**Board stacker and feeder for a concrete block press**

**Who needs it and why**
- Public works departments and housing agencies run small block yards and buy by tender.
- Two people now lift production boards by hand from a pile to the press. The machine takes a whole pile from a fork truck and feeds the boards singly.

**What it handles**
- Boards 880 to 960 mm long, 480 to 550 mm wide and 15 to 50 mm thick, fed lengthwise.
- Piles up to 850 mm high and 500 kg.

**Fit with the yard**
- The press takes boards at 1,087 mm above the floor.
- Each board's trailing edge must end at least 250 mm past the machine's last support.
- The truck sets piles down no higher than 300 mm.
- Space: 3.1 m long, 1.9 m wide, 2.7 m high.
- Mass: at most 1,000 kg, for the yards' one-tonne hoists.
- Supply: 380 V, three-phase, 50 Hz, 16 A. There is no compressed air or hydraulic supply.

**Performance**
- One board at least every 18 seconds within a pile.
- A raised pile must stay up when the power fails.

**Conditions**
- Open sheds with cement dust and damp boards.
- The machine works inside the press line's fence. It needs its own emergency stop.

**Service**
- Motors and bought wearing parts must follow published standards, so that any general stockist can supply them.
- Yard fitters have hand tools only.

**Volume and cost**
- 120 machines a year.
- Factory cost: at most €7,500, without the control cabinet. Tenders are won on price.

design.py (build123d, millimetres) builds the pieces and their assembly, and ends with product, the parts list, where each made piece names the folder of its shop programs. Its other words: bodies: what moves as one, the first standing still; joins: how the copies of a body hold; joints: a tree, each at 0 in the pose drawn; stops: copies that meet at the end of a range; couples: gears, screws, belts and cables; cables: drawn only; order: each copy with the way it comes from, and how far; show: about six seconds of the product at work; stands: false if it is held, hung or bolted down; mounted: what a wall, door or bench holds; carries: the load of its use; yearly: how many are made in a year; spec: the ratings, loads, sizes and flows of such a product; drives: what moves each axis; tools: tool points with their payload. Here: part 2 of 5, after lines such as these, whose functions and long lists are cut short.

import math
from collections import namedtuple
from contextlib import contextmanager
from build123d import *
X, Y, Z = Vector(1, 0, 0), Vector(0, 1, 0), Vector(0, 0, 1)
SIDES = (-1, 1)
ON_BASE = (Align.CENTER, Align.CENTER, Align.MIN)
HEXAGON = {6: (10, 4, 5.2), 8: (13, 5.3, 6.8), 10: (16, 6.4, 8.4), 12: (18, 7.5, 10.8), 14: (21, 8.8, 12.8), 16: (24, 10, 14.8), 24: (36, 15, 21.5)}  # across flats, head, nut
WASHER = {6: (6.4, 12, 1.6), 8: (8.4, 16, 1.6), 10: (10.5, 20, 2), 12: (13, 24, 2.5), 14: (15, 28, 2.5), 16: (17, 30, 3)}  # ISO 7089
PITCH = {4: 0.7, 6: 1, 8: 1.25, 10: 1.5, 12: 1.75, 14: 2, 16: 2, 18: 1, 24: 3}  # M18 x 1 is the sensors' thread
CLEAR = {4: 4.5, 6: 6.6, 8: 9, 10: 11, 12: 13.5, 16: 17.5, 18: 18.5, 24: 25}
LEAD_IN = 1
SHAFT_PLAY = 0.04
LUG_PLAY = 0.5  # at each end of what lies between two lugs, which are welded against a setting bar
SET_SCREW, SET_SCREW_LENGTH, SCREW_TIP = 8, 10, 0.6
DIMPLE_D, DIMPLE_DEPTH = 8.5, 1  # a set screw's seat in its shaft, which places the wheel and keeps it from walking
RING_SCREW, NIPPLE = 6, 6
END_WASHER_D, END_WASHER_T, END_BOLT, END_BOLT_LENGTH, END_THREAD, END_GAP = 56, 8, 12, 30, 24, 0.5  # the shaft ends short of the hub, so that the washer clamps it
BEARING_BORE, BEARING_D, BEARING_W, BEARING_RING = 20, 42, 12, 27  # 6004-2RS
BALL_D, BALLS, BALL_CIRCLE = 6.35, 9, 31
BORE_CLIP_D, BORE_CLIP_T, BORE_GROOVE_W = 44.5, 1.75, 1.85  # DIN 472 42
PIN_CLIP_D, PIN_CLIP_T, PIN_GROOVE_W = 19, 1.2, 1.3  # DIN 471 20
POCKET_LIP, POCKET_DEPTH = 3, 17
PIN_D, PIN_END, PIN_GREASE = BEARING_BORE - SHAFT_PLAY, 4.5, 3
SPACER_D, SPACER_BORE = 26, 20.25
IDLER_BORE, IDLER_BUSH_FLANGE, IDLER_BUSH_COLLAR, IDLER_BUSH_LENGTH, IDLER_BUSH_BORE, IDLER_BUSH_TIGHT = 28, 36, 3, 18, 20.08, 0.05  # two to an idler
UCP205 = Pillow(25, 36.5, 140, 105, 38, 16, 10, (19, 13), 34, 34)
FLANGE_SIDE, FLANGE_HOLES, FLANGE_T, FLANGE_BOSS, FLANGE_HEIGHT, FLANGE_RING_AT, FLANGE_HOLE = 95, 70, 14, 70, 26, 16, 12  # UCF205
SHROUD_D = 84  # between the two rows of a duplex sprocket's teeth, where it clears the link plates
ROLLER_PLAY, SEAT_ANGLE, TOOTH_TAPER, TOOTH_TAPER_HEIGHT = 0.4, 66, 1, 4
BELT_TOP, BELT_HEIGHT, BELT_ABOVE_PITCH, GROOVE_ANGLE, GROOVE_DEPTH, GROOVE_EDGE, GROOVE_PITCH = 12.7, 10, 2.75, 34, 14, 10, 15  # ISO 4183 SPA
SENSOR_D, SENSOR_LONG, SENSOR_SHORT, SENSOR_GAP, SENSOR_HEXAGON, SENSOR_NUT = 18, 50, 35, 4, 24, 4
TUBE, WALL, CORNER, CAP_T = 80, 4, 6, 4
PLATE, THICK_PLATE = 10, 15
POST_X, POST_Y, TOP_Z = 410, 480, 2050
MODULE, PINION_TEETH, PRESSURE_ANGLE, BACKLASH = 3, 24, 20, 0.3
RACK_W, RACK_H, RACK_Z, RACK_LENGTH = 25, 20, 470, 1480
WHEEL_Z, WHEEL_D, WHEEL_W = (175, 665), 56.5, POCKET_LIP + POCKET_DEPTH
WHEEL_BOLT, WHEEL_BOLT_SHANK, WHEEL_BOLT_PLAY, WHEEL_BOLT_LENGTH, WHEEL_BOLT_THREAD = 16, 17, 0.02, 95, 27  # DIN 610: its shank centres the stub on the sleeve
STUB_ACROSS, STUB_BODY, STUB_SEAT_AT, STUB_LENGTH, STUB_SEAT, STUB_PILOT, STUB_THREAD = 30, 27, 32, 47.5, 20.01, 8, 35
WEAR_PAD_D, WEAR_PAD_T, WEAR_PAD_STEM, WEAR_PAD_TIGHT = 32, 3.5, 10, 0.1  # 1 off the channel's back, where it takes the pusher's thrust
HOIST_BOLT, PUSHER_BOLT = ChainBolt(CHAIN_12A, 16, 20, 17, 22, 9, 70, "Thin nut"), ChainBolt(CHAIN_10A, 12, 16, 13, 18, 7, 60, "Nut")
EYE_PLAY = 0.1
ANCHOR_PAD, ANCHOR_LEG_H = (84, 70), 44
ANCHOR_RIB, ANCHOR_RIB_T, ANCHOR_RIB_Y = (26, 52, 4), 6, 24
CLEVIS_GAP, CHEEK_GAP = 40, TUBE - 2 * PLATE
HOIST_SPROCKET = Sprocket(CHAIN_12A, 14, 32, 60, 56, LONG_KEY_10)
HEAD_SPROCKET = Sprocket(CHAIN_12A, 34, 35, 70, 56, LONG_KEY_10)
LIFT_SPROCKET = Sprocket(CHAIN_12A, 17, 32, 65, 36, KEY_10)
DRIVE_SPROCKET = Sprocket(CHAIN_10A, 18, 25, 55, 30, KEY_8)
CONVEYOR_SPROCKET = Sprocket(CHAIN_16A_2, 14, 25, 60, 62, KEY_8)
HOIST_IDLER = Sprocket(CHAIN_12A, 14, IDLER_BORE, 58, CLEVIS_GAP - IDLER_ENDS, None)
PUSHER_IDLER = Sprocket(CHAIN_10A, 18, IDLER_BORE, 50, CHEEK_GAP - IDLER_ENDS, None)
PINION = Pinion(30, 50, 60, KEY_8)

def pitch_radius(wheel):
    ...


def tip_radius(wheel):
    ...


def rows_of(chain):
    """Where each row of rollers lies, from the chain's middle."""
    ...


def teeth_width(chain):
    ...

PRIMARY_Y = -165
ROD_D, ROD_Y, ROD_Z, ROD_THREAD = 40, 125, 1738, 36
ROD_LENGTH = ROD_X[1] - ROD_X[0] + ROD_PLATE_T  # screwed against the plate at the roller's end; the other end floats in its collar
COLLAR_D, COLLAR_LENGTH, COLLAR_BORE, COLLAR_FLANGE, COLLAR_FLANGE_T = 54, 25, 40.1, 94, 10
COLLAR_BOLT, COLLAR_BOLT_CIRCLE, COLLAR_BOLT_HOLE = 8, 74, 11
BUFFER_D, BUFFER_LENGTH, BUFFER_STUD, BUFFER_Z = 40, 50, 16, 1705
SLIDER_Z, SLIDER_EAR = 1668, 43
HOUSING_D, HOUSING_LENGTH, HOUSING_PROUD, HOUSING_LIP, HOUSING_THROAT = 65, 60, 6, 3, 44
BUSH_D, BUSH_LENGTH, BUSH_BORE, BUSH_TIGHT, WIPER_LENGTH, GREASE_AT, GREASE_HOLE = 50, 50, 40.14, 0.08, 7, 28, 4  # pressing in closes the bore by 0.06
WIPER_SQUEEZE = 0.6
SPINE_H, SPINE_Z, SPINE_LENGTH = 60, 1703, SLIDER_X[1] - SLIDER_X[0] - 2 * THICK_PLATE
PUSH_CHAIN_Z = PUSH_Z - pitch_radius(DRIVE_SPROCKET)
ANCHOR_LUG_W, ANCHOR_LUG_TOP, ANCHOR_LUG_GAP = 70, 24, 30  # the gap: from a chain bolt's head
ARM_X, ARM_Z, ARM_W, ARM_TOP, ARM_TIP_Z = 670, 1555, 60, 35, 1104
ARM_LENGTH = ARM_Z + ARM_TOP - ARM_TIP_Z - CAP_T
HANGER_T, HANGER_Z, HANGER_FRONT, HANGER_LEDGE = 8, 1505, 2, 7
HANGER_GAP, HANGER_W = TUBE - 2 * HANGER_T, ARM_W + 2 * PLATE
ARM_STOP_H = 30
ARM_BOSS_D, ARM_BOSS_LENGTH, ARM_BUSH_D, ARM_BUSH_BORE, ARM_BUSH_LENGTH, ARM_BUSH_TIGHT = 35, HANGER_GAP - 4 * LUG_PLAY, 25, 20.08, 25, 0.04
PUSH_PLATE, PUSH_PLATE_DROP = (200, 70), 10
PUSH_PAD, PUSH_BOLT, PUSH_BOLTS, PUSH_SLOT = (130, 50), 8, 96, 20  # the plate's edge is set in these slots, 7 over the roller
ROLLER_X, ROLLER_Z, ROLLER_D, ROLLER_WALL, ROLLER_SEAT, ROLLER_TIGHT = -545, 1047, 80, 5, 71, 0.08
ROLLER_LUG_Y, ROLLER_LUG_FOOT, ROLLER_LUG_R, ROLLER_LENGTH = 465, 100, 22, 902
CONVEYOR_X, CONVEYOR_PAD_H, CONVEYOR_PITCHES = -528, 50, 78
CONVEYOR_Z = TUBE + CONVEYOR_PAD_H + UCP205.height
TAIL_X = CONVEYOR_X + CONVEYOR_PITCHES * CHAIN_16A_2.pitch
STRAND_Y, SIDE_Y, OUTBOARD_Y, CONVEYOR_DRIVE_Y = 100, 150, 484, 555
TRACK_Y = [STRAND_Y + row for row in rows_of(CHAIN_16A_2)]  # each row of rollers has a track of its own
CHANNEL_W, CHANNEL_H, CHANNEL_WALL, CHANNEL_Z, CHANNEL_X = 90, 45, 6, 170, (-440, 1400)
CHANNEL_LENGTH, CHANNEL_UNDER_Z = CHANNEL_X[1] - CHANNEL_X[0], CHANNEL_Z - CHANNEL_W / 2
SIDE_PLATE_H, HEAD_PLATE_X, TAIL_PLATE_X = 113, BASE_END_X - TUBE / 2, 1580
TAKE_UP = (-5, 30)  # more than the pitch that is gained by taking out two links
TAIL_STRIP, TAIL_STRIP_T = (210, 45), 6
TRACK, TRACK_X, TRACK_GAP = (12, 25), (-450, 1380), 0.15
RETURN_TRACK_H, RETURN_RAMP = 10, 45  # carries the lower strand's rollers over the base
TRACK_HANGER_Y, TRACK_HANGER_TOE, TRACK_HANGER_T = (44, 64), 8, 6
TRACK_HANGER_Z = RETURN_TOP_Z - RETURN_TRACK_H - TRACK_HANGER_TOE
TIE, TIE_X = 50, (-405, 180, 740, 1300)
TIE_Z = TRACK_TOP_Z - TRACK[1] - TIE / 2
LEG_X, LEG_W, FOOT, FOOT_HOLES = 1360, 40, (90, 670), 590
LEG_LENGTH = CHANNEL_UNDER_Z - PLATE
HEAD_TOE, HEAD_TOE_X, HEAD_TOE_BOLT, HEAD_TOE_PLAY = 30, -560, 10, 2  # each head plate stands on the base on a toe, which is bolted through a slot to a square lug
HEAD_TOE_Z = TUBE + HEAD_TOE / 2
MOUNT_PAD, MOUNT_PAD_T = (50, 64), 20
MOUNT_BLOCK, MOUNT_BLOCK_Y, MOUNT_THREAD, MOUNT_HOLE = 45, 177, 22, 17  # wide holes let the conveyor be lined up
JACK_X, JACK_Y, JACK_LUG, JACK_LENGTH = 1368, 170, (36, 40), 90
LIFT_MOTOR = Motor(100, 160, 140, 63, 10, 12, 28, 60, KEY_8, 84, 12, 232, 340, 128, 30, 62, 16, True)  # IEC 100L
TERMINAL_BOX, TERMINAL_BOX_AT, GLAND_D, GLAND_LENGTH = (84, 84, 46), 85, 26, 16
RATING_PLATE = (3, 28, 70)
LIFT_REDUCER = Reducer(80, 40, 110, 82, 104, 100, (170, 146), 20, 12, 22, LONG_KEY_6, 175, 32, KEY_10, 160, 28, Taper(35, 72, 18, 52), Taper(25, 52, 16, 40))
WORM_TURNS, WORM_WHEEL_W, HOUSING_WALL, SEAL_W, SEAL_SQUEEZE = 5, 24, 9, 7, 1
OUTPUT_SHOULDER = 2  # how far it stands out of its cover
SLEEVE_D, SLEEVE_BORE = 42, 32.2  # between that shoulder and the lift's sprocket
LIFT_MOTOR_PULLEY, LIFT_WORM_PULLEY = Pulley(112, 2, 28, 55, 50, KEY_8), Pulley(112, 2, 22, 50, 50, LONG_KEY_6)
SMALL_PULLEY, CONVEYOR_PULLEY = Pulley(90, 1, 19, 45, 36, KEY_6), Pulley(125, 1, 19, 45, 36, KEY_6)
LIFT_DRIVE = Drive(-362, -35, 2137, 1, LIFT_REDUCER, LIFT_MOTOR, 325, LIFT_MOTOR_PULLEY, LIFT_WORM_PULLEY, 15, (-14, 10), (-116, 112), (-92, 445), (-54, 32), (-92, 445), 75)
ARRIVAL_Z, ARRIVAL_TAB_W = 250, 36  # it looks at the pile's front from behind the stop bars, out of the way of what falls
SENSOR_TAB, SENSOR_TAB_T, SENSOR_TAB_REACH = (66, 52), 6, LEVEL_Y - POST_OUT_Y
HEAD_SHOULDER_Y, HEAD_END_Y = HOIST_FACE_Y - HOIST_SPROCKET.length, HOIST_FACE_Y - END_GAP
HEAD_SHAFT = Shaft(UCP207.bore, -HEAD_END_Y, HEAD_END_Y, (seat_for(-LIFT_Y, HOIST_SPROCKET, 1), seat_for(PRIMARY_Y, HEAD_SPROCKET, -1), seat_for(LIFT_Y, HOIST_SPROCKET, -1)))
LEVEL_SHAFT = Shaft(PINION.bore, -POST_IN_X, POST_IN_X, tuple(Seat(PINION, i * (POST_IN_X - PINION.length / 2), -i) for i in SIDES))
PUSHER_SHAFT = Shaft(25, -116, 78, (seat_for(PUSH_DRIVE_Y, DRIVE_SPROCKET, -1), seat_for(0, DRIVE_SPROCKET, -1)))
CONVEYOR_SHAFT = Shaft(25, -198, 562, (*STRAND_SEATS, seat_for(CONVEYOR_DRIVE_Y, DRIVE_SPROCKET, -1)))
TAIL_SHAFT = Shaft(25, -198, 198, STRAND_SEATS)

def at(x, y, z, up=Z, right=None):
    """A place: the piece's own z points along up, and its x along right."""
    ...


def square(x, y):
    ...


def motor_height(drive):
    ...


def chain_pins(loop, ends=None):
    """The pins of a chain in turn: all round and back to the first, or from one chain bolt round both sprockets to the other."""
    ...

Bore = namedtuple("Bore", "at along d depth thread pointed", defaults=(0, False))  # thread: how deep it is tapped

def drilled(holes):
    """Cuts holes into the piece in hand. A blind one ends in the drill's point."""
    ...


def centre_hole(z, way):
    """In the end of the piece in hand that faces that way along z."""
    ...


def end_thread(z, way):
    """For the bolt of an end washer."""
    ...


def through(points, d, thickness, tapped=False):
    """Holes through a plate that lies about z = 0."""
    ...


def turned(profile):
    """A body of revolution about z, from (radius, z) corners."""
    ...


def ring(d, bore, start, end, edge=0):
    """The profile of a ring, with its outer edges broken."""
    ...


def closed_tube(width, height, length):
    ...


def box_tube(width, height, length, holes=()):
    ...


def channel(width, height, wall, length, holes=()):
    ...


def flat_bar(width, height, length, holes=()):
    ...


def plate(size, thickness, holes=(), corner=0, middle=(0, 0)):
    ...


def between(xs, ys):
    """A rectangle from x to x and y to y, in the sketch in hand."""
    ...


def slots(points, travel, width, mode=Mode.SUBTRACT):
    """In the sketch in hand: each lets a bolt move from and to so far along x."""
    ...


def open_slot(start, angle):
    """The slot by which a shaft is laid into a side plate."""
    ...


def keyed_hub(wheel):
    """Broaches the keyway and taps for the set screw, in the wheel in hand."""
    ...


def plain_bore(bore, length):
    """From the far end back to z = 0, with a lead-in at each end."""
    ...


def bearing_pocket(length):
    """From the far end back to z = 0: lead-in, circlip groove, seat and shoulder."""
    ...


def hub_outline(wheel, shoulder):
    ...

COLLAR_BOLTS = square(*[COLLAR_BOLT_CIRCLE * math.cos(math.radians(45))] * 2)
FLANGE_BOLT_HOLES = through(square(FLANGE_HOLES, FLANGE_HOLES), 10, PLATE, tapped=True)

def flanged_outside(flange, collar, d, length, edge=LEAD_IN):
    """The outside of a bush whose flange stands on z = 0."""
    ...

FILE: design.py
def involute_outline(teeth, thinner):
    """The outline of a gear of the rack's module, with a tooth on +x."""
    pitch = MODULE * teeth / 2
    base, tip, root = pitch * math.cos(math.radians(PRESSURE_ANGLE)), pitch + MODULE, pitch - 1.25 * MODULE

    def roll(radius):
        angle = math.acos(min(base / radius, 1))
        return math.tan(angle) - angle

    def point(radius, tooth, side):
        angle = tooth * 2 * math.pi / teeth + side * ((math.pi * MODULE / 2 - thinner) / (2 * pitch) + roll(pitch) - roll(radius))
        return radius * math.cos(angle), radius * math.sin(angle)

    radii = [max(base, root) + (tip - max(base, root)) * k / 4 for k in range(5)]
    with BuildSketch() as outline:
        with BuildLine():
            for k in range(teeth):
                for side in SIDES:
                    Spline(*[point(r, k, side) for r in radii])
                    if root < base:
                        Line(point(root, k, side), point(base, k, side))
                RadiusArc(point(tip, k, -1), point(tip, k, 1), -tip)
                RadiusArc(point(root, k, 1), point(root, k + 1, -1), -root)
        make_face()
    return outline.sketch


PINION_TIP = MODULE * (PINION_TEETH / 2 + 1)
PINION_OUTSIDE = [(PINION_TIP - LEAD_IN, 0), (PINION_TIP, LEAD_IN), (PINION_TIP, RACK_W - LEAD_IN), (PINION_TIP - LEAD_IN, RACK_W), *hub_outline(PINION, RACK_W)]


def make_pinion():
    with BuildPart() as pinion:
        add(turned(PINION_OUTSIDE + plain_bore(PINION.bore, PINION.length)))
        with BuildSketch():
            Circle(PINION_TIP + MODULE)
            add(involute_outline(PINION_TEETH, BACKLASH / 2), mode=Mode.SUBTRACT)
        extrude(amount=RACK_W, mode=Mode.SUBTRACT)
        keyed_hub(PINION)
    return pinion.part


def pocket_wheel_outside(d):
    return ring(d, 0, 0, WHEEL_W, LEAD_IN)[1:-1]


def make_guide_wheel():
    return turned(pocket_wheel_outside(WHEEL_D) + bearing_pocket(WHEEL_W))


STUB_GROOVE_AT = STUB_SEAT_AT + BEARING_W
STUB_CORNER, STUB_CORE = STUB_ACROSS / math.sqrt(3), WHEEL_BOLT - PITCH[WHEEL_BOLT]
STUB_OUTSIDE = [(STUB_CORNER + 0.2, STUB_BODY), (SPACER_D / 2, STUB_BODY + 2), (SPACER_D / 2, STUB_SEAT_AT), (STUB_SEAT / 2, STUB_SEAT_AT),
                (STUB_SEAT / 2, STUB_LENGTH - LEAD_IN / 2), (STUB_SEAT / 2 - LEAD_IN / 2, STUB_LENGTH)]
STUB_PILOT_BORE = [(WHEEL_BOLT / 2, STUB_PILOT + 0.5), (WHEEL_BOLT_SHANK / 2, STUB_PILOT), (WHEEL_BOLT_SHANK / 2, LEAD_IN), (WHEEL_BOLT_SHANK / 2 + LEAD_IN, 0)]


def clip_groove(start):
    add(turned(ring(2 * BEARING_BORE, PIN_CLIP_D, start, start + PIN_GROOVE_W)), mode=Mode.SUBTRACT)


def make_wheel_stub():
    """A spanner holds it by the hexagon."""
    inside = [(STUB_CORE / 2, STUB_LENGTH), (STUB_CORE / 2, STUB_THREAD), (WHEEL_BOLT / 2, STUB_THREAD), *STUB_PILOT_BORE]
    with BuildPart() as stub:
        with BuildSketch():
            RegularPolygon(STUB_CORNER, 6)
        extrude(amount=STUB_LENGTH)
        add(turned([(STUB_OUTSIDE[0][0], 0), *STUB_OUTSIDE, *inside]), mode=Mode.INTERSECT)
        clip_groove(STUB_GROOVE_AT)
    return stub.part


WEAR_PAD_OUTSIDE = [(WEAR_PAD_D / 2 - LEAD_IN, 0), (WEAR_PAD_D / 2, LEAD_IN), *flanged_outside(WEAR_PAD_D, WEAR_PAD_T, STUB_CORE + WEAR_PAD_TIGHT, WEAR_PAD_T + WEAR_PAD_STEM)[1:]]


def make_wear_pad():
    return turned([(0, 0), *WEAR_PAD_OUTSIDE, (0, WEAR_PAD_T + WEAR_PAD_STEM)])


def make_anchor_pad():
    return plate(ANCHOR_PAD, THICK_PLATE, through([(0, 0)], CLEAR[HOIST_BOLT.thread], THICK_PLATE))


def make_anchor_leg():
    return plate((ANCHOR_PAD[1], ANCHOR_LEG_H), PLATE)


def make_anchor_rib():
    width, height, toe = ANCHOR_RIB
    with BuildPart() as blank:
        with BuildSketch():
            Polygon((0, 0), (width, 0), (width, toe), (toe, height), (0, height), align=None)
        extrude(amount=ANCHOR_RIB_T / 2, both=True)
    return blank.part


def chain_bolt_ends(bolt):
    """Its top, the head's underside and its tip, from the link's pin."""
    return bolt.eye, bolt.eye - bolt.head_length, bolt.eye - bolt.head_length - bolt.shank


def chain_bolt_outside(bolt):
    (top, neck, tip), r, edge = chain_bolt_ends(bolt), bolt.thread / 2, 0.75 * PITCH[bolt.thread]
    return [(r - edge, tip), (r, tip + edge), (r, neck), (bolt.head / 2, neck), (bolt.head / 2, top - LEAD_IN), (bolt.head / 2 - LEAD_IN, top)]


def chain_bolt_eye(bolt):
    return [Bore((0, bolt.flats / 2, 0), (0, -1, 0), bolt.chain.pin + EYE_PLAY, bolt.flats)]


def chain_bolt(bolt):
    """Its head is as wide as an inner link, and takes the pin of the chain's connecting link."""
    top, neck, tip = chain_bolt_ends(bolt)
    with BuildPart() as blank:
        add(turned([(0, tip), *chain_bolt_outside(bolt), (0, top)]))
        with Locations(*[(0, s * (bolt.flats + bolt.head) / 2, neck) for s in SIDES]):
            Box(bolt.head, bolt.head, bolt.head_length, align=ON_BASE, mode=Mode.SUBTRACT)
        drilled(chain_bolt_eye(bolt))
        centre_hole(tip, -1)
    return blank.part


def make_hoist_chain_bolt():
    return chain_bolt(HOIST_BOLT)


# ================================================================ shafts, pins, sprockets and pulleys

def keyway(radius, key, middle):
    """Sinks a keyway on the +x side of the shaft in hand."""
    with BuildSketch(Plane((radius - key.sunk, 0, middle), x_dir=Z, z_dir=X)) as slot:
        SlotOverall(key.length, key.width)
    extrude(slot.sketch, key.height, mode=Mode.SUBTRACT)


def dimples(shaft):
    return [Bore((0, way * wheel.bore / 2, middle + way * (wheel.length / 2 - SET_SCREW)), (0, -way, 0), DIMPLE_D, DIMPLE_DEPTH, pointed=True) for wheel, middle, way in shaft.seats]


def wheel_seats(shaft):
    """A keyway and a dimple for each wheel, in the shaft in hand."""
    for wheel, middle, _ in shaft.seats:
        keyway(wheel.bore / 2, wheel.key, middle)
    drilled(dimples(shaft))


def keyed_shaft(shaft):
    with BuildPart() as bar:
        add(turned(ring(shaft.d - SHAFT_PLAY, 0, shaft.start, shaft.end, LEAD_IN)))
        centre_hole(shaft.start, -1)
        centre_hole(shaft.end, 1)
        wheel_seats(shaft)
    return bar.part


HEAD_SEAT_R = (HOIST_SPROCKET.bore - SHAFT_PLAY) / 2
HEAD_SHAFT_END = [((HEAD_SHAFT.d - SHAFT_PLAY) / 2, HEAD_SHOULDER_Y), (HEAD_SEAT_R, HEAD_SHOULDER_Y), (HEAD_SEAT_R, HEAD_END_Y - LEAD_IN), (HEAD_SEAT_R - LEAD_IN, HEAD_END_Y)]


def make_head_shaft():
    """Each hoist sprocket is clamped between a shoulder and an end washer."""
    half = [*HEAD_SHAFT_END, (0, HEAD_END_Y)]
    with BuildPart() as bar:
        add(turned([(r, -z) for r, z in reversed(half)] + half))
        drilled([end_thread(s * HEAD_END_Y, s) for s in SIDES])
        wheel_seats(HEAD_SHAFT)
    return bar.part


def make_end_washer():
    with BuildPart() as disc:
        with BuildSketch():
            Circle(END_WASHER_D / 2)
            Circle(CLEAR[END_BOLT] / 2, mode=Mode.SUBTRACT)
        extrude(amount=END_WASHER_T / 2, both=True)
    return disc.part


SLEEVE_AT = LIFT_REDUCER.thick / 2 + LIFT_REDUCER.boss + OUTPUT_SHOULDER
SLEEVE_LENGTH = LIFT_DRIVE.y - PRIMARY_Y - LIFT_SPROCKET.chain.tooth / 2 - SLEEVE_AT


def make_sprocket_sleeve():
    return turned(ring(SLEEVE_D, SLEEVE_BORE, 0, SLEEVE_LENGTH))


def make_levelling_shaft():
    return keyed_shaft(LEVEL_SHAFT)


def make_pusher_shaft():
    return keyed_shaft(PUSHER_SHAFT)


def make_conveyor_shaft():
    return keyed_shaft(CONVEYOR_SHAFT)


def make_tail_shaft():
    return keyed_shaft(TAIL_SHAFT)


CLEVIS_GRIP, CHEEK_GRIP, ROLLER_GRIP = CLEVIS_GAP + 2 * (PLATE + LUG_PLAY), TUBE + 2 * LUG_PLAY, 2 * (ROLLER_LUG_Y + LUG_PLAY) + PLATE  # between the circlips


def grease_holes(grip):
    """From the nipple in a pin's end to the room between the two bushes."""
    end = grip / 2 + PIN_END
    return [Bore((0, 0, end), (0, 0, -1), NIPPLE, end + PIN_GREASE, NIPPLE + 2), Bore((PIN_D / 2, 0, 0), (-1, 0, 0), PIN_GREASE, PIN_D / 2)]


def clipped_pin(grip, greased=False):
    """A pin with a circlip groove outside each of its two lugs."""
    end = grip / 2 + PIN_END
    with BuildPart() as pin:
        add(turned(ring(PIN_D, 0, -end, end, LEAD_IN)))
        clip_groove(grip / 2)
        clip_groove(-grip / 2 - PIN_GROOVE_W)
        centre_hole(-end, -1)
        if greased:
            drilled(grease_holes(grip))
        else:
            centre_hole(end, 1)
    return pin.part


def make_clevis_pin():
    return clipped_pin(CLEVIS_GRIP, greased=True)


def make_cheek_pin():
    return clipped_pin(CHEEK_GRIP, greased=True)


def make_carrier_pin():
    return clipped_pin(CHEEK_GRIP)


def make_roller_axle():
    return clipped_pin(ROLLER_GRIP)


SHORT_SPACER = ROLLER_LUG_Y - PLATE / 2 - LUG_PLAY - (ROLLER_LENGTH / 2 - POCKET_DEPTH + BEARING_W)
LONG_SPACER = (CHEEK_GAP - BEARING_W) / 2 - LUG_PLAY


def make_short_spacer():
    return turned(ring(SPACER_D, SPACER_BORE, 0, SHORT_SPACER))


def make_long_spacer():
    return turned(ring(SPACER_D, SPACER_BORE, 0, LONG_SPACER))


IDLER_BUSH_OUTSIDE = flanged_outside(IDLER_BUSH_FLANGE, IDLER_BUSH_COLLAR, IDLER_BORE + IDLER_BUSH_TIGHT, IDLER_BUSH_LENGTH, LEAD_IN / 2)


def make_idler_bush():
    return turned(IDLER_BUSH_OUTSIDE + plain_bore(IDLER_BUSH_BORE, IDLER_BUSH_LENGTH))


def tooth_gap(wheel):
    """The upper half of the gap on +x, after ISO 606: the seat's centre and end, the flank's centre, and where it meets the tip circle."""
    centre, way = Vector(pitch_radius(wheel), 0), Vector(-1, 0).rotate(Axis.Z, -SEAT_ANGLE)
    flank, tip = 0.12 * wheel.chain.roller * (wheel.teeth + 2), tip_radius(wheel)
    seat_end = centre + way * (wheel.chain.roller / 2 + ROLLER_PLAY)
    pivot = seat_end + way * flank
    swing = math.degrees(math.acos((tip ** 2 + pivot.length ** 2 - flank ** 2) / (2 * tip * pivot.length)))
    return centre, seat_end, pivot, (pivot.normalized() * tip).rotate(Axis.Z, -swing)


def teeth_start(wheel):
    """An idler's teeth stand in its middle."""
    return 0 if wheel.key else (wheel.length - teeth_width(wheel.chain)) / 2


def sprocket_outside(wheel):
    tip, low = tip_radius(wheel), teeth_start(wheel)
    high = low + teeth_width(wheel.chain)
    boss = [(wheel.hub / 2 - LEAD_IN, 0), (wheel.hub / 2, LEAD_IN), (wheel.hub / 2, low)] if low else []
    return [*boss, (tip - TOOTH_TAPER_HEIGHT, low), (tip, low + TOOTH_TAPER), (tip, high - TOOTH_TAPER), (tip - TOOTH_TAPER_HEIGHT, high), *hub_outline(wheel, high)]


def row_groove(wheel):
    """Between the two rows of a duplex sprocket: down one flank, along the shroud and up the other."""
    tip, low, high = tip_radius(wheel), wheel.chain.tooth, wheel.chain.row_pitch
    foot = tip - TOOTH_TAPER_HEIGHT
    return [(foot + 2 * TOOTH_TAPER_HEIGHT, low - 2 * TOOTH_TAPER), (foot, low), (SHROUD_D / 2, low),
            (SHROUD_D / 2, high), (foot, high), (foot + 2 * TOOTH_TAPER_HEIGHT, high + 2 * TOOTH_TAPER)]


def sprocket(wheel):
    centre, seat_end, pivot, tip = tooth_gap(wheel)
    flank, root = (seat_end - pivot).length, centre - Vector((seat_end - centre).length, 0)
    with BuildSketch() as gap:
        with BuildLine():
            ThreePointArc((seat_end.X, -seat_end.Y), root, seat_end)
            RadiusArc(seat_end, tip, -flank)
            RadiusArc((seat_end.X, -seat_end.Y), (tip.X, -tip.Y), flank)
            Polyline(tip, tip * 1.05, (tip.X * 1.05, -tip.Y * 1.05), (tip.X, -tip.Y))
        make_face()
    with BuildPart() as blank:
        add(turned(sprocket_outside(wheel) + plain_bore(wheel.bore, wheel.length)))
        if wheel.chain.rows > 1:
            add(turned(row_groove(wheel)), mode=Mode.SUBTRACT)
        with BuildSketch():
            with PolarLocations(0, wheel.teeth):
                add(gap.sketch)
        extrude(amount=wheel.length, mode=Mode.SUBTRACT)
        if wheel.key:
            keyed_hub(wheel)
    return blank.part


def make_hoist_sprocket():
    return sprocket(HOIST_SPROCKET)


def make_head_sprocket():
    return sprocket(HEAD_SPROCKET)


def make_lift_sprocket():
    return sprocket(LIFT_SPROCKET)


def make_drive_sprocket():
    return sprocket(DRIVE_SPROCKET)


def make_conveyor_sprocket():
    return sprocket(CONVEYOR_SPROCKET)


def make_hoist_idler():
    return sprocket(HOIST_IDLER)


def make_pusher_idler():
    return sprocket(PUSHER_IDLER)


def groove_half_width(depth):
    return BELT_TOP / 2 - depth * math.tan(math.radians(GROOVE_ANGLE / 2))


def grooves_at(wheel):
    return [GROOVE_EDGE + k * GROOVE_PITCH for k in range(wheel.grooves)]


def rim_width(wheel):
    return grooves_at(wheel)[-1] + GROOVE_EDGE


def pulley_outside(wheel):
    rim, width = wheel.pitch_d / 2 + BELT_ABOVE_PITCH, rim_width(wheel)
    return [(rim - LEAD_IN, 0), (rim, LEAD_IN), (rim, width - LEAD_IN), (rim - LEAD_IN, width), *hub_outline(wheel, width)]


def pulley(wheel):
    rim = wheel.pitch_d / 2 + BELT_ABOVE_PITCH
    groove = turned([(rim - depth, side * groove_half_width(depth)) for depth, side in ((-1, -1), (GROOVE_DEPTH, -1), (GROOVE_DEPTH, 1), (-1, 1))])
    with BuildPart() as blank:
        add(turned(pulley_outside(wheel) + plain_bore(wheel.bore, wheel.length)))
        with Locations(*[(0, 0, z) for z in grooves_at(wheel)]):
            add(groove, mode=Mode.SUBTRACT)
        keyed_hub(wheel)
    return blank.part


def make_lift_motor_pulley():
    return pulley(LIFT_MOTOR_PULLEY)


def make_lift_worm_pulley():
    return pulley(LIFT_WORM_PULLEY)


def make_small_pulley():
    return pulley(SMALL_PULLEY)


def make_conveyor_pulley():
    return pulley(CONVEYOR_PULLEY)


# ================================================================ pusher and transfer roller

ROD_HOLES = [Bore((0, 0, 0), (0, 0, 1), 24, ROD_THREAD + 8, ROD_THREAD)]
ROD_LEAD_IN = [(ROD_D / 2 - 0.45, 0), (ROD_D / 2, 1.5)]  # this end goes first through the wipers


def make_guide_rod():
    with BuildPart() as rod:
        add(turned([(0, 0), *ROD_LEAD_IN, (ROD_D / 2, ROD_LENGTH), (0, ROD_LENGTH)]))
        drilled(ROD_HOLES)
    return rod.part


COLLAR_OUTSIDE = [*ring(COLLAR_FLANGE, 0, 0, COLLAR_FLANGE_T, LEAD_IN / 2)[1:-1], (COLLAR_D / 2, COLLAR_FLANGE_T), (COLLAR_D / 2, COLLAR_LENGTH - 2), (COLLAR_D / 2 - 2, COLLAR_LENGTH)]
COLLAR_HOLES = [Bore((x, y, 0), (0, 0, 1), COLLAR_BOLT_HOLE, COLLAR_FLANGE_T) for x, y in COLLAR_BOLTS]


def make_rod_collar():
    with BuildPart() as collar:
        add(turned(COLLAR_OUTSIDE + plain_bore(COLLAR_BORE, COLLAR_LENGTH)))
        drilled(COLLAR_HOLES)
    return collar.part


def make_slider_plate():
    with BuildPart() as blank:
        with BuildSketch() as outline:
            between((-ROD_Y - SLIDER_EAR, ROD_Y + SLIDER_EAR), (SLIDER_Z - ROD_Z, 0))
            with Locations(*[(s * ROD_Y, 0) for s in SIDES]):
                Circle(SLIDER_EAR)
                Circle(HOUSING_D / 2 + 0.2, mode=Mode.SUBTRACT)
        extrude(outline.sketch, THICK_PLATE / 2, both=True)
    return blank.part


HOUSING_NIPPLE = [Bore((HOUSING_D / 2, 0, HOUSING_LIP + GREASE_AT), (-1, 0, 0), NIPPLE, 9, 9)]
HOUSING_OUTSIDE = ring(HOUSING_D, 0, 0, HOUSING_LENGTH, LEAD_IN)[1:-1]
HOUSING_INSIDE = [(BUSH_D / 2 + LEAD_IN, HOUSING_LENGTH), (BUSH_D / 2, HOUSING_LENGTH - LEAD_IN), (BUSH_D / 2, HOUSING_LIP), (HOUSING_THROAT / 2, HOUSING_LIP), (HOUSING_THROAT / 2, 0)]


def make_bush_housing():
    with BuildPart() as housing:
        add(turned(HOUSING_OUTSIDE + HOUSING_INSIDE))
        drilled(HOUSING_NIPPLE)
    return housing.part


BUSH_GREASE = [Bore((BUSH_D / 2 + BUSH_TIGHT, 0, GREASE_AT), (-1, 0, 0), GREASE_HOLE, 8)]
SLIDER_BUSH_OUTSIDE = ring(BUSH_D + BUSH_TIGHT, 0, 0, BUSH_LENGTH, LEAD_IN)[1:-1]


def make_slider_bush():
    with BuildPart() as bush:
        add(turned(SLIDER_BUSH_OUTSIDE + plain_bore(BUSH_BORE, BUSH_LENGTH)))
        drilled(BUSH_GREASE)
    return bush.part


def make_spine():
    return closed_tube(TUBE, SPINE_H, SPINE_LENGTH)


def make_anchor_lug():
    with BuildPart() as blank:
        with BuildSketch():
            between((SPINE_Z + SPINE_H / 2 - PUSH_CHAIN_Z, ANCHOR_LUG_TOP), (-ANCHOR_LUG_W / 2, ANCHOR_LUG_W / 2))
            Circle(CLEAR[PUSHER_BOLT.thread] / 2, mode=Mode.SUBTRACT)
        extrude(amount=THICK_PLATE / 2, both=True)
    return blank.part


def make_pusher_chain_bolt():
    return chain_bolt(PUSHER_BOLT)


HANGER_HOLE = through([(0, 0)], BEARING_BORE, HANGER_T)
HANGER_TOP = SPINE_Z - SPINE_H / 2 - ARM_Z


def make_hanger_cheek():
    with BuildPart() as cheek:
        with BuildSketch():
            between((-HANGER_W / 2, HANGER_W / 2), (HANGER_Z - ARM_Z, HANGER_TOP))
        extrude(amount=HANGER_T / 2, both=True)
        drilled(HANGER_HOLE)
    return cheek.part


def make_hanger_front():
    return plate((HANGER_GAP, HANGER_TOP - HANGER_LEDGE), HANGER_T)


def make_arm_stop():
    return plate((HANGER_GAP, ARM_STOP_H), PLATE)


ARM_HOLE = [Bore((0, ARM_W / 2, ARM_LENGTH - ARM_TOP), (0, -1, 0), ARM_BOSS_D, ARM_W)]


def make_pusher_arm():
    return box_tube(ARM_W, ARM_W, ARM_LENGTH, ARM_HOLE)


def make_arm_cap():
    return plate((ARM_W, ARM_W), CAP_T, corner=CORNER)


ARM_BOSS_HOLE = [Bore((0, 0, ARM_BOSS_LENGTH), (0, 0, -1), ARM_BUSH_D, ARM_BOSS_LENGTH)]
ARM_BUSH_OUTSIDE = ring(ARM_BUSH_D + ARM_BUSH_TIGHT, 0, 0, ARM_BUSH_LENGTH, LEAD_IN / 2)[1:-1]


def make_arm_boss():
    with BuildPart() as boss:
        Cylinder(ARM_BOSS_D / 2, ARM_BOSS_LENGTH, align=ON_BASE)
        drilled(ARM_BOSS_HOLE)
    return boss.part


def make_arm_bush():
    return turned(ARM_BUSH_OUTSIDE + plain_bore(ARM_BUSH_BORE, ARM_BUSH_LENGTH))


PUSH_PLATE_THREADS = through([(s * PUSH_BOLTS / 2, 0) for s in SIDES], PUSH_BOLT, PLATE, tapped=True)


def make_push_pad():
    with BuildPart() as pad:
        with BuildSketch():
            RectangleRounded(*PUSH_PAD, CORNER)
            with Locations(*[(s * PUSH_BOLTS / 2, 0) for s in SIDES]):
                SlotCenterToCenter(PUSH_SLOT, CLEAR[PUSH_BOLT], rotation=90, mode=Mode.SUBTRACT)
        extrude(amount=PLATE / 2, both=True)
    return pad.part


def make_push_plate():
    return plate(PUSH_PLATE, PLATE, PUSH_PLATE_THREADS, CORNER)


ROLLER_TUBE_SEAT = [(ROLLER_SEAT / 2, WHEEL_W), (ROLLER_SEAT / 2, LEAD_IN), (ROLLER_SEAT / 2 + LEAD_IN, 0)]


def make_roller_tube():
    end = [(ROLLER_D / 2 - ROLLER_WALL, WHEEL_W), *ROLLER_TUBE_SEAT, (ROLLER_D / 2 - LEAD_IN, 0), (ROLLER_D / 2, LEAD_IN)]
    return turned(end + [(r, ROLLER_LENGTH - z) for r, z in reversed(end)])


def make_roller_hub():
    return turned(pocket_wheel_outside(ROLLER_SEAT + ROLLER_TIGHT) + bearing_pocket(WHEEL_W))


# ================================================================ conveyor

def conveyor_rail_holes(side):
    """The hole for the screw that holds a rail on the base, in its lower flange."""
    return [Bore((-side * CHANNEL_W / 2, MOUNT_BLOCK_Y - SIDE_Y, POST_X - CHANNEL_X[0]), (side, 0, 0), MOUNT_HOLE, CHANNEL_WALL)]


def make_near_rail():
    return channel(CHANNEL_W, CHANNEL_H, CHANNEL_WALL, CHANNEL_LENGTH, conveyor_rail_holes(1))


def make_far_rail():
    return channel(CHANNEL_W, CHANNEL_H, CHANNEL_WALL, CHANNEL_LENGTH, conveyor_rail_holes(-1))

def make_head_plate():
    with BuildPart() as blank:
        with BuildSketch():
            between((HEAD_PLATE_X - CONVEYOR_X, CHANNEL_X[0] - CONVEYOR_X), (-SIDE_PLATE_H / 2, SIDE_PLATE_H / 2))
            with Locations((HEAD_TOE_X - CONVEYOR_X, TUBE - CONVEYOR_Z)):
                Rectangle(HEAD_TOE, CONVEYOR_Z - TUBE, align=(Align.CENTER, Align.MIN))
            open_slot((0, 0), 90)
            slots([(HEAD_TOE_X - CONVEYOR_X, HEAD_TOE_Z - CONVEYOR_Z)], (-HEAD_TOE_PLAY, HEAD_TOE_PLAY), CLEAR[HEAD_TOE_BOLT])
        extrude(amount=PLATE / 2, both=True)
        drilled(FLANGE_BOLT_HOLES)
    return blank.part


def make_tail_plate():
    with BuildPart() as blank:
        with BuildSketch():
            between((CHANNEL_X[1] - TAIL_X, TAIL_PLATE_X - TAIL_X), (-SIDE_PLATE_H / 2, SIDE_PLATE_H / 2))
            open_slot((TAKE_UP[0], 0), 0)
            slots(square(FLANGE_HOLES, FLANGE_HOLES), TAKE_UP, CLEAR[10])
        extrude(amount=PLATE / 2, both=True)
    return blank.part


def make_tail_strip():
    return plate(TAIL_STRIP, TAIL_STRIP_T, corner=CORNER)


JACK_LUG_HOLE = through([(0, 0)], 10, THICK_PLATE, tapped=True)


def make_jack_lug():
    return plate(JACK_LUG, THICK_PLATE, JACK_LUG_HOLE, middle=(SIDE_Y + CHANNEL_WALL + JACK_LUG[0] / 2 - JACK_Y, 0))


def make_tie():
    return closed_tube(TIE, TIE, 2 * SIDE_Y)


TRACK_LENGTH = TRACK_X[1] - TRACK_X[0]


def make_chain_track():
    return flat_bar(*TRACK, TRACK_LENGTH)


def make_return_track():
    """Its underside is at +x; each end is sawn to a ramp."""
    half = RETURN_TRACK_H / 2
    ramp = half * math.tan(math.radians(RETURN_RAMP))
    with BuildPart() as bar:
        with BuildSketch(Plane.XZ):
            Polygon((half, -ramp), (half, TRACK_LENGTH + ramp), (-half, TRACK_LENGTH - ramp), (-half, ramp), align=None)
        extrude(amount=TRACK[0] / 2, both=True)
    return bar.part


def make_track_hanger():
    """It hangs from a tie beside the chain, and its toe reaches under the two return tracks."""
    height = TIE_Z - TIE / 2 - TRACK_HANGER_Z
    with BuildPart() as blank:
        with BuildSketch():
            between(TRACK_HANGER_Y, (0, height))
            between((TRACK_HANGER_Y[0], TRACK_Y[-1] + TRACK[0] / 2), (0, TRACK_HANGER_TOE))
        extrude(amount=TRACK_HANGER_T / 2, both=True)
    return blank.part


def make_arrival_tab():
    with BuildPart() as tab:
        with BuildSketch():
            between((-ARRIVAL_TAB_W / 2, ARRIVAL_TAB_W / 2), (TIE_Z - ARRIVAL_Z, 0))
            Circle(ARRIVAL_TAB_W / 2)
            Circle(CLEAR[SENSOR_D] / 2, mode=Mode.SUBTRACT)
        extrude(amount=SENSOR_TAB_T / 2, both=True)
    return tab.part


def make_leg():
    return closed_tube(TUBE, LEG_W, LEG_LENGTH)


def make_foot():
    return plate(FOOT, PLATE, through([(0, s * FOOT_HOLES / 2) for s in SIDES], CLEAR[16], PLATE))


TOE_LUG_HOLE = through([(0, 0)], HEAD_TOE_BOLT, THICK_PLATE, tapped=True)
MOUNT_PAD_HOLE = through([(0, 0)], 12, MOUNT_PAD_T, tapped=True)


def make_toe_lug():
    return plate((HEAD_TOE, HEAD_TOE), THICK_PLATE, TOE_LUG_HOLE)


def make_mount_pad():
    return plate(MOUNT_PAD, MOUNT_PAD_T, MOUNT_PAD_HOLE)


MOUNT_BLOCK_H = CHANNEL_UNDER_Z - TUBE - MOUNT_PAD_T
MOUNT_BLOCK_HOLE = [Bore((0, 0, MOUNT_BLOCK_H), (0, 0, -1), MOUNT_HOLE, MOUNT_BLOCK_H)]


def make_mount_block():
    return flat_bar(MOUNT_BLOCK, MOUNT_BLOCK, MOUNT_BLOCK_H, MOUNT_BLOCK_HOLE)


BEARING_BLOCK = (40, CONVEYOR_PAD_H, 130)
BEARING_BLOCK_HOLES = [Bore((0, CONVEYOR_PAD_H / 2, (BEARING_BLOCK[2] + s * UCP205.holes) / 2), (0, -1, 0), UCP205.bolt, MOUNT_THREAD + 5, MOUNT_THREAD) for s in SIDES]


def make_bearing_block():
    return flat_bar(*BEARING_BLOCK, BEARING_BLOCK_HOLES)


# ================================================================ bought parts

def hexagon(across, start, end):
    """A hexagon with chamfered corners, for the caller to add."""
    corner, edge = across / math.sqrt(3), across * 0.06
    with BuildPart() as head:
        with BuildSketch(Plane.XY.offset(start)):
            RegularPolygon(corner, 6)
        extrude(amount=end - start)
        add(turned([(0, start), (across / 2 - 0.1, start), (corner + 0.1, start + edge), (corner + 0.1, end - edge), (across / 2 - 0.1, end), (0, end)]), mode=Mode.INTERSECT)
    return head.part


def shank(d, length):
    return [(0, -length), (d / 2 - SCREW_TIP, -length), (d / 2, SCREW_TIP - length)]


def socket(across, top, depth):
    with BuildSketch(Plane.XY.offset(top)) as key:
        RegularPolygon(across / 2, 6, major_radius=False)
    extrude(key.sketch, -depth, mode=Mode.SUBTRACT)


def make_bolt(d, length):
    with BuildPart() as bolt:
        add(hexagon(HEXAGON[d][0], 0, HEXAGON[d][1]))
        add(turned([*shank(d, length), (d / 2, 0), (0, 0)]))
    return bolt.part


def make_wheel_bolt():
    fit_r, neck = (WHEEL_BOLT_SHANK - WHEEL_BOLT_PLAY) / 2, WHEEL_BOLT_THREAD - WHEEL_BOLT_LENGTH
    with BuildPart() as bolt:
        add(hexagon(HEXAGON[WHEEL_BOLT][0], 0, HEXAGON[WHEEL_BOLT][1]))
        add(turned([*shank(WHEEL_BOLT, WHEEL_BOLT_LENGTH), (WHEEL_BOLT / 2, neck - LEAD_IN), (fit_r, neck), (fit_r, 0), (0, 0)]))
    return bolt.part


def make_nut(d, across=None, height=None):
    with BuildPart() as nut:
        add(hexagon(across or HEXAGON[d][0], 0, height or HEXAGON[d][2]))
        Hole(d / 2)
    return nut.part


def make_locknut(d):
    """With its nylon ring."""
    across, _, height = HEXAGON[d]
    with BuildPart() as nut:
        add(hexagon(across, 0, height))
        add(turned([(0, height), (0.47 * across, height), (0.4 * across, height + 0.3 * d), (0, height + 0.3 * d)]))
        Hole(d / 2)
    return nut.part


def make_washer(d):
    bore, outside, thickness = WASHER[d]
    return turned(ring(outside, bore, 0, thickness))


def make_cap_screw(d, length):
    head, across = {4: (7, 3), 6: (10, 5), 8: (13, 6)}[d]
    with BuildPart() as screw:
        add(turned([*shank(d, length), (d / 2, 0), (head / 2, 0), (head / 2, 0.9 * d), (head / 2 - 0.1 * d, d), (0, d)]))
        socket(across, d, 0.55 * d)
    return screw.part


def make_set_screw(d, length):
    with BuildPart() as screw:
        add(turned([*shank(d, length), (d / 2, 0), (0, 0)]))
        socket(d / 2, 0, 0.39 * length)
    return screw.part


def make_large_washer(bore, outside, thickness):
    return turned(ring(outside, bore, 0, thickness))


def make_key(key):
    with BuildPart() as bar:
        with BuildSketch():
            SlotOverall(key.length, key.width)
        extrude(amount=key.height)
    return bar.part


def circlip(outside, inside, thickness, gap):
    with BuildPart() as clip:
        add(turned(ring(outside, inside, 0, thickness)))
        Box(outside, gap, thickness, align=(Align.MIN, Align.CENTER, Align.MIN), mode=Mode.SUBTRACT)
    return clip.part


def make_bore_circlip():
    return circlip(BORE_CLIP_D, 37.5, BORE_CLIP_T, 9)


def make_pin_circlip():
    return circlip(25, PIN_CLIP_D, PIN_CLIP_T, 3)


def make_bearing_inner():
    with BuildPart() as inner:
        add(turned(ring(BEARING_RING, BEARING_BORE, 0, BEARING_W)))
        with Locations((0, 0, BEARING_W / 2)):
            Torus(BALL_CIRCLE / 2, BALL_D / 2 + 0.03, mode=Mode.SUBTRACT)
    return inner.part


def make_bearing_outer():
    """With the balls and the two seals."""
    with BuildPart() as outer:
        add(turned(ring(BEARING_D, BEARING_RING + 0.1, 0, BEARING_W, 0.3)))
        add(turned(ring(2 * BALL_CIRCLE - BEARING_RING, 0, 1.5, BEARING_W - 1.5)), mode=Mode.SUBTRACT)
        for place in PolarLocations(BALL_CIRCLE / 2, BALLS, 10).locations:
            add(place * Pos(0, 0, BEARING_W / 2) * Solid.make_sphere(BALL_D / 2))
    return outer.part


def insert_race(unit, play):
    """The outline of a bearing insert's inner ring with its row of balls, about the middle of the housing."""
    rim, back = unit.ring / 2 + play, -0.4 * unit.ring_width
    return [(rim, back - play), (rim, -4 - play), (rim + 5, -4 - play), (rim + 5, 4 + play), (rim, 4 + play), (rim, back + unit.ring_width + play)]


def ring_screw_at(unit):
    return 0.6 * unit.ring_width - 5


def make_insert_ring(unit):
    race = insert_race(unit, 0)
    with BuildPart() as inner:
        add(turned([(unit.bore / 2, race[0][1]), *race, (unit.bore / 2, race[-1][1])]))
        drilled([Bore((unit.ring / 2, 0, ring_screw_at(unit)), (-1, 0, 0), RING_SCREW, unit.ring / 2)])
    return inner.part


def insert_room(unit):
    race = insert_race(unit, 0.05)
    return turned([(0, -unit.width), (race[0][0], -unit.width), *race[1:-1], (race[0][0], unit.width), (0, unit.width)])


def grease_nipple_body():
    with BuildPart() as nipple:
        add(hexagon(7, 0, 3))
        add(turned([(0, 3), (2, 3), (2, 6), (3.2, 8), (2, 10.5), (0, 10.5)]))
    return nipple.part


def make_pillow_block(unit):
    """The shaft runs along z, and the sole is at -y."""
    boss, wide = unit.height - 2, 0.6 * unit.ring_width - 9
    with BuildPart() as block:
        with BuildSketch(Plane.XZ.offset(unit.height)):
            RectangleRounded(unit.length, unit.width, unit.width / 4)
            with Locations(*[(s * unit.holes / 2, 0) for s in SIDES]):
                SlotOverall(*unit.slot, mode=Mode.SUBTRACT)
        extrude(amount=-unit.foot)
        with BuildSketch():
            Polygon((-boss - 3, 1 - unit.height), (boss + 3, 1 - unit.height), (boss - 2, 0), (2 - boss, 0), align=None)
        extrude(amount=wide - 3, both=True)
        add(turned(ring(2 * boss, 0, -wide, wide, 3)))
        add(at(0, boss - 0.5, 0, Y) * grease_nipple_body())
        add(insert_room(unit), mode=Mode.SUBTRACT)
    return block.part


def make_flange_housing():
    with BuildPart() as housing:
        with BuildSketch():
            RectangleRounded(FLANGE_SIDE, FLANGE_SIDE, (FLANGE_SIDE - FLANGE_HOLES) / 2)
            with Locations(*square(FLANGE_HOLES, FLANGE_HOLES)):
                Circle(FLANGE_HOLE / 2, mode=Mode.SUBTRACT)
        extrude(amount=FLANGE_T)
        add(turned(ring(FLANGE_BOSS, 0, 2, FLANGE_HEIGHT, 4)))
        add(at(0, FLANGE_BOSS / 2 - 0.5, FLANGE_T + 4.5, Y) * grease_nipple_body())
        add(Pos(0, 0, FLANGE_RING_AT) * insert_room(UCP205), mode=Mode.SUBTRACT)
    return housing.part


def make_grease_nipple():
    with BuildPart() as nipple:
        add(grease_nipple_body())
        add(turned(ring(NIPPLE, 0, -5, 0)))
    return nipple.part


def make_wiper():
    return turned([(ROD_D / 2 - WIPER_SQUEEZE, WIPER_LENGTH), (ROD_D / 2 + 2, 3), (ROD_D / 2 + 2, 0), (BUSH_D / 2, 0), (BUSH_D / 2, WIPER_LENGTH - 1), (ROD_D / 2 + 2, WIPER_LENGTH)])


def make_buffer():
    return turned([(0, -BUFFER_STUD), (5, -BUFFER_STUD), (5, 0), (BUFFER_D / 2, 0), (BUFFER_D / 2, BUFFER_LENGTH - 4), (BUFFER_D / 2 - 4, BUFFER_LENGTH), (0, BUFFER_LENGTH)])


def link_plates(chain, height, inner_face):
    """The two waisted plates of one link, from the origin along x."""
    r, lean = height / 2, math.radians(20)
    x, y = r * math.sin(lean), r * math.cos(lean)
    waist = y - (chain.pitch / 2 - x) * math.tan(lean / 2)
    with BuildPart() as plates:
        with BuildSketch(Plane.XY.offset(inner_face), Plane.XY.offset(-inner_face - chain.plate)):
            with BuildLine():
                ThreePointArc((x, y), (-r, 0), (x, -y))
                ThreePointArc((chain.pitch - x, y), (chain.pitch + r, 0), (chain.pitch - x, -y))
                for s in SIDES:
                    ThreePointArc((x, s * y), (chain.pitch / 2, s * waist), (chain.pitch - x, s * y))
            make_face()
        extrude(amount=chain.plate)
    return plates.part


def make_chain(loop, ends=None):
    """Outer and inner links in turn, each row on the same pins. An open length has a connecting link at each end, whose bare pin goes through a chain bolt."""
    chain, pins = loop.chain, chain_pins(loop, ends)
    outer_face = chain.inside / 2 + chain.plate + 0.1
    inner, outer = link_plates(chain, chain.plate_height, chain.inside / 2), link_plates(chain, 0.86 * chain.plate_height, outer_face)
    rows = rows_of(chain)
    inner, outer = ([plate.moved(Pos(0, 0, row)) for row in rows for plate in plates.solids()] for plates in (inner, outer))
    reach = rows[-1] + outer_face + chain.plate + 1.5
    barrels = [(d / 2, row + s * chain.inside / 2) for row in rows for s, d in ((-1, chain.pin), (-1, chain.roller), (1, chain.roller), (1, chain.pin))]
    roller, bare = turned([(0, -reach), (chain.pin / 2, -reach), *barrels, (chain.pin / 2, reach), (0, reach)]), turned(ring(chain.pin, 0, -reach, reach))
    links = [Location(a, math.degrees(math.atan2(b.Y - a.Y, b.X - a.X))) for a, b in zip(pins, pins[1:])]
    solids = [solid.moved(place) for k, place in enumerate(links) for solid in [*(inner if k % 2 else outer), (bare if ends and not k else roller).solid()]]
    with BuildPart() as run:
        add(solids + ([bare.solid().moved(Location(pins[-1]))] if ends else []), clean=False)
    return run.part


def make_belt(drive):
    """A wedge belt from the worm's pulley, at the origin, to the motor's on +x."""
    span = math.hypot(drive.motor_y, motor_height(drive) - drive.reducer.worm_z)
    radii = [p.pitch_d / 2 + BELT_ABOVE_PITCH for p in (drive.worm_pulley, drive.motor_pulley)]
    lean = math.degrees(math.acos((radii[0] - radii[1]) / span))
    ends = {(k, s): Vector(k * span, 0) + Vector(radii[k], 0).rotate(Axis.Z, s * lean) for k in (0, 1) for s in SIDES}
    with BuildPart() as belt:
        with BuildLine() as path:
            ThreePointArc(ends[0, 1], (-radii[0], 0), ends[0, -1])
            Line(ends[0, -1], ends[1, -1])
            ThreePointArc(ends[1, -1], (span + radii[1], 0), ends[1, 1])
            Line(ends[1, 1], ends[0, 1])
        outward = ends[0, 1].normalized()
        with BuildSketch(Plane(ends[0, 1], x_dir=outward, z_dir=outward.cross(Z))) as section:
            Polygon(*[(-depth, side * (groove_half_width(depth) - 0.02)) for depth, side in ((0, -1), (0, 1), (BELT_HEIGHT, 1), (BELT_HEIGHT, -1))], align=None)
        sweep(section.sketch, path.wire())
    return belt.part


# ---------------------------------------------------------------- motors: the shaft points along z from its shoulder, and the feet are at -y

def terminal_box_place(motor):
    """On the far side of the brake motor and on top of the others; the gland is at the box's -x."""
    seat = motor.radius + motor.fin + 4
    return at(seat, 0, -TERMINAL_BOX_AT, X, -Z) if motor.brake else at(0, seat, -TERMINAL_BOX_AT, Y, X)


def gland_bores(motor):
    """Place and bore of each gland: the motor's cable, and the brake's."""
    return ((15, 10), (-15, 6)) if motor.brake else ((15, 9),)


def terminal_box(motor):
    length, width, height = TERMINAL_BOX
    with BuildPart() as box:
        with BuildSketch(Plane.XY.offset(-20)):
            RectangleRounded(length - 20, width - 20, 6)
        extrude(amount=20)
        with BuildSketch():
            RectangleRounded(length, width, 8)
        extrude(amount=height - 6)
        with BuildSketch(Plane.XY.offset(height - 6)):
            RectangleRounded(length + 8, width + 8, 10)
        extrude(amount=6)
        with Locations(*[(x, y, height) for x, y in square(length - 12, width - 12)]):
            Cylinder(4, 3, align=ON_BASE)
        for y, bore in gland_bores(motor):
            add(at(-length / 2 + 1, y, height / 2 - 3, -X) * hexagon(GLAND_D - 2, 0, GLAND_LENGTH))
            drilled([Bore((-length, y, height / 2 - 3), (1, 0, 0), bore + 0.2, length / 2 + 6)])
        add(at(length / 2 - 1, 0, height / 2 - 3, X) * turned(ring(GLAND_D, 0, 0, 6, 1)))  # the plug in the spare entry
        with Locations((0, 0, 4)):
            Box(length - 10, width - 10, height - 12, align=ON_BASE, mode=Mode.SUBTRACT)
            Box(30, 56, 24, align=ON_BASE)  # terminal board: U, V, W, earth and brake
    return box.part


def make_motor_frame(motor):
    r, seat, shaft, rear = motor.radius, motor.bearing_d / 2, motor.journal / 2 + 0.5, -motor.body
    pocket = 5 + motor.bearing_w
    shield = [(shaft, 0), (seat + 8, 0), (r - 4, -12), (r + 4, -16), (r + 4, -26), (r, -26)]
    inside = [(r - 6, -pocket), (seat, -pocket), (seat, -5), (shaft, -5)]
    half = shield + [(x, rear - z) for x, z in reversed(shield)] + [(x, rear - z) for x, z in reversed(inside)] + inside
    with BuildPart() as frame:
        add(turned(half))
        with BuildSketch(Plane.XY.offset(-26)):
            for angle in range(-30, 211, 10):  # cooling fins, all radial
                with Locations(Pos(Vector(r + motor.fin / 2 - 2, 0).rotate(Axis.Z, angle)) * Rot(0, 0, angle)):
                    Rectangle(motor.fin + 4, 3)
        extrude(amount=52 - motor.body)
        with BuildSketch(Plane.XY.offset(18 - motor.front)):
            for s in SIDES:
                between(sorted((s * (motor.across / 2 - 32), s * (motor.across / 2 + 18))), (-motor.height, motor.foot - motor.height))
                between(sorted((s * (motor.across / 2 - 32), s * (motor.across / 2 - 16))), (-motor.height, -r / 2))
            Circle(r - 1, mode=Mode.SUBTRACT)
        extrude(amount=-motor.along - 36)
        drilled([Bore((x, -motor.height, z - motor.front - motor.along / 2), (0, 1, 0), motor.bolt + 2, motor.foot) for x, z in square(motor.across, motor.along)])
        add(turned(ring(2 * (r + motor.fin + 4), 2 * (r + motor.fin), rear, motor.cowl - motor.length + 1)), mode=Mode.SUBTRACT)  # room for the cowl's rim
        add(terminal_box_place(motor) * terminal_box(motor))
        if motor.brake:
            add(at(0, r - 2, -150, Y) * turned(ring(20, 0, 0, motor.fin + 8)))
            with Locations(at(0, r + motor.fin + 19, -150, X)):
                Torus(13, 3.5)
        else:
            with Locations(Rot(0, 0, 45) * Pos(r + motor.fin, 0, -TERMINAL_BOX_AT)):
                Box(*RATING_PLATE)
    return frame.part


def make_motor_cowl(motor):
    r, mouth, back = motor.radius + motor.fin + 3, motor.cowl - motor.length, -motor.length
    with BuildPart() as cowl:
        with Locations((0, 0, back)):
            Cylinder(r, motor.cowl, align=ON_BASE)
        fillet(cowl.edges().sort_by(Axis.Z)[0], 20)
        offset(amount=-1.5, openings=cowl.faces().sort_by(Axis.Z)[-1])
        with BuildSketch(Plane.XY.offset(back)):
            with Locations(*[(x, y) for x in range(-72, 73, 12) for y in range(-72, 73, 12) if 10 < math.hypot(x, y) < r - 28]):
                Rectangle(8, 8)
        extrude(amount=2, mode=Mode.SUBTRACT)
        with BuildSketch(Plane.XY.offset(min(mouth, 24 - motor.body))):  # the lugs by which it sits on the rear shield
            Circle(r - 1)
            Circle(motor.radius + 4, mode=Mode.SUBTRACT)
            Polygon((0, 0), (2 * r, -5), (2 * r, 5), (0, 0.1), (-2 * r, 5), (-2 * r, -5), align=None, mode=Mode.INTERSECT)
        extrude(amount=-6)
    return cowl.part


def make_motor_stator(motor):
    outside, bore, start, end = motor.radius - 6, 0.6 * motor.radius, -48, 48 - motor.body
    winding = [(bore, 0), (bore + 3, 0), (bore + 3, 16), (bore + 7, 20), (outside - 10, 20), (outside - 6, 16), (outside - 6, 0), (outside, 0)]
    return turned([(r, start + z) for r, z in winding] + [(r, end - z) for r, z in reversed(winding)])


def make_motor_bearing(motor):
    return turned(ring(motor.bearing_d, motor.journal + 0.06, 0, motor.bearing_w, 0.5))


BRAKE_DISC_AT, BRAKE_DISC_T, BRAKE_DISC_R, BRAKE_LENGTH = 8, 8, 56, 56


def make_motor_brake():
    """Springs press the armature on the disc; the coil draws it off."""
    bore, r, disc = LIFT_MOTOR.journal / 2 + 2, BRAKE_DISC_R, BRAKE_DISC_AT
    return turned([(bore, 0), (r + 10, 0), (r + 10, BRAKE_LENGTH), (bore, BRAKE_LENGTH), (bore, disc + BRAKE_DISC_T + 0.2), (r + 2, disc + BRAKE_DISC_T + 0.2), (r + 2, disc - 0.2), (bore, disc - 0.2)])


def make_motor_rotor(motor):
    shaft, journal, core, inner = motor.shaft / 2, motor.journal / 2, 0.6 * motor.radius - 0.4, 5.1 + motor.bearing_w
    front = [(journal, -inner), (journal + 3, -inner), (journal + 3, -48), (core, -48)]
    fan = 14 - motor.length
    with BuildPart() as rotor:
        add(turned([(0, motor.shaft_length), (shaft - LEAD_IN, motor.shaft_length), (shaft, motor.shaft_length - LEAD_IN), (shaft, 0), (journal, 0), *front,
                    *[(r, -motor.body - z) for r, z in reversed(front)], (journal, fan), (0, fan)]))
        add(turned(ring(2 * motor.radius - 16, 0, fan + 19, fan + 22)))
        with BuildSketch(Plane.XY.offset(fan)):
            with PolarLocations(motor.radius / 2, 8):
                Rectangle(motor.radius - 26, 2)
        extrude(amount=20)
        if motor.brake:
            add(turned(ring(2 * BRAKE_DISC_R, 0, -motor.body - BRAKE_DISC_AT - BRAKE_DISC_T, -motor.body - BRAKE_DISC_AT)))
        keyway(shaft, motor.key, motor.shaft_length - (LIFT_MOTOR_PULLEY if motor.brake else SMALL_PULLEY).length / 2)
    return rotor.part


# ---------------------------------------------------------------- worm reducers: the input points along +x and the output along -y

def worm_wheel_tip(unit):
    return MODULE * (unit.teeth / 2 + 1)


def worm_radius(unit):
    return unit.centres - MODULE * unit.teeth / 2


COVER_SPIGOT, COVER_T, COVER_SCREW, COVER_SCREW_LENGTH = 5, 8, 6, 16


def cover_screws(unit):
    return PolarLocations(worm_wheel_tip(unit) + 8.5, 4, 45).locations


def cover_seat(unit, side):
    return at(0, side * unit.thick / 2, unit.worm_z + unit.centres, side * Y)


def cover_threads(unit):
    return [Bore(tuple((cover_seat(unit, s) * place).position), (0, -s, 0), COVER_SCREW, HOUSING_WALL) for s in SIDES for place in cover_screws(unit)]
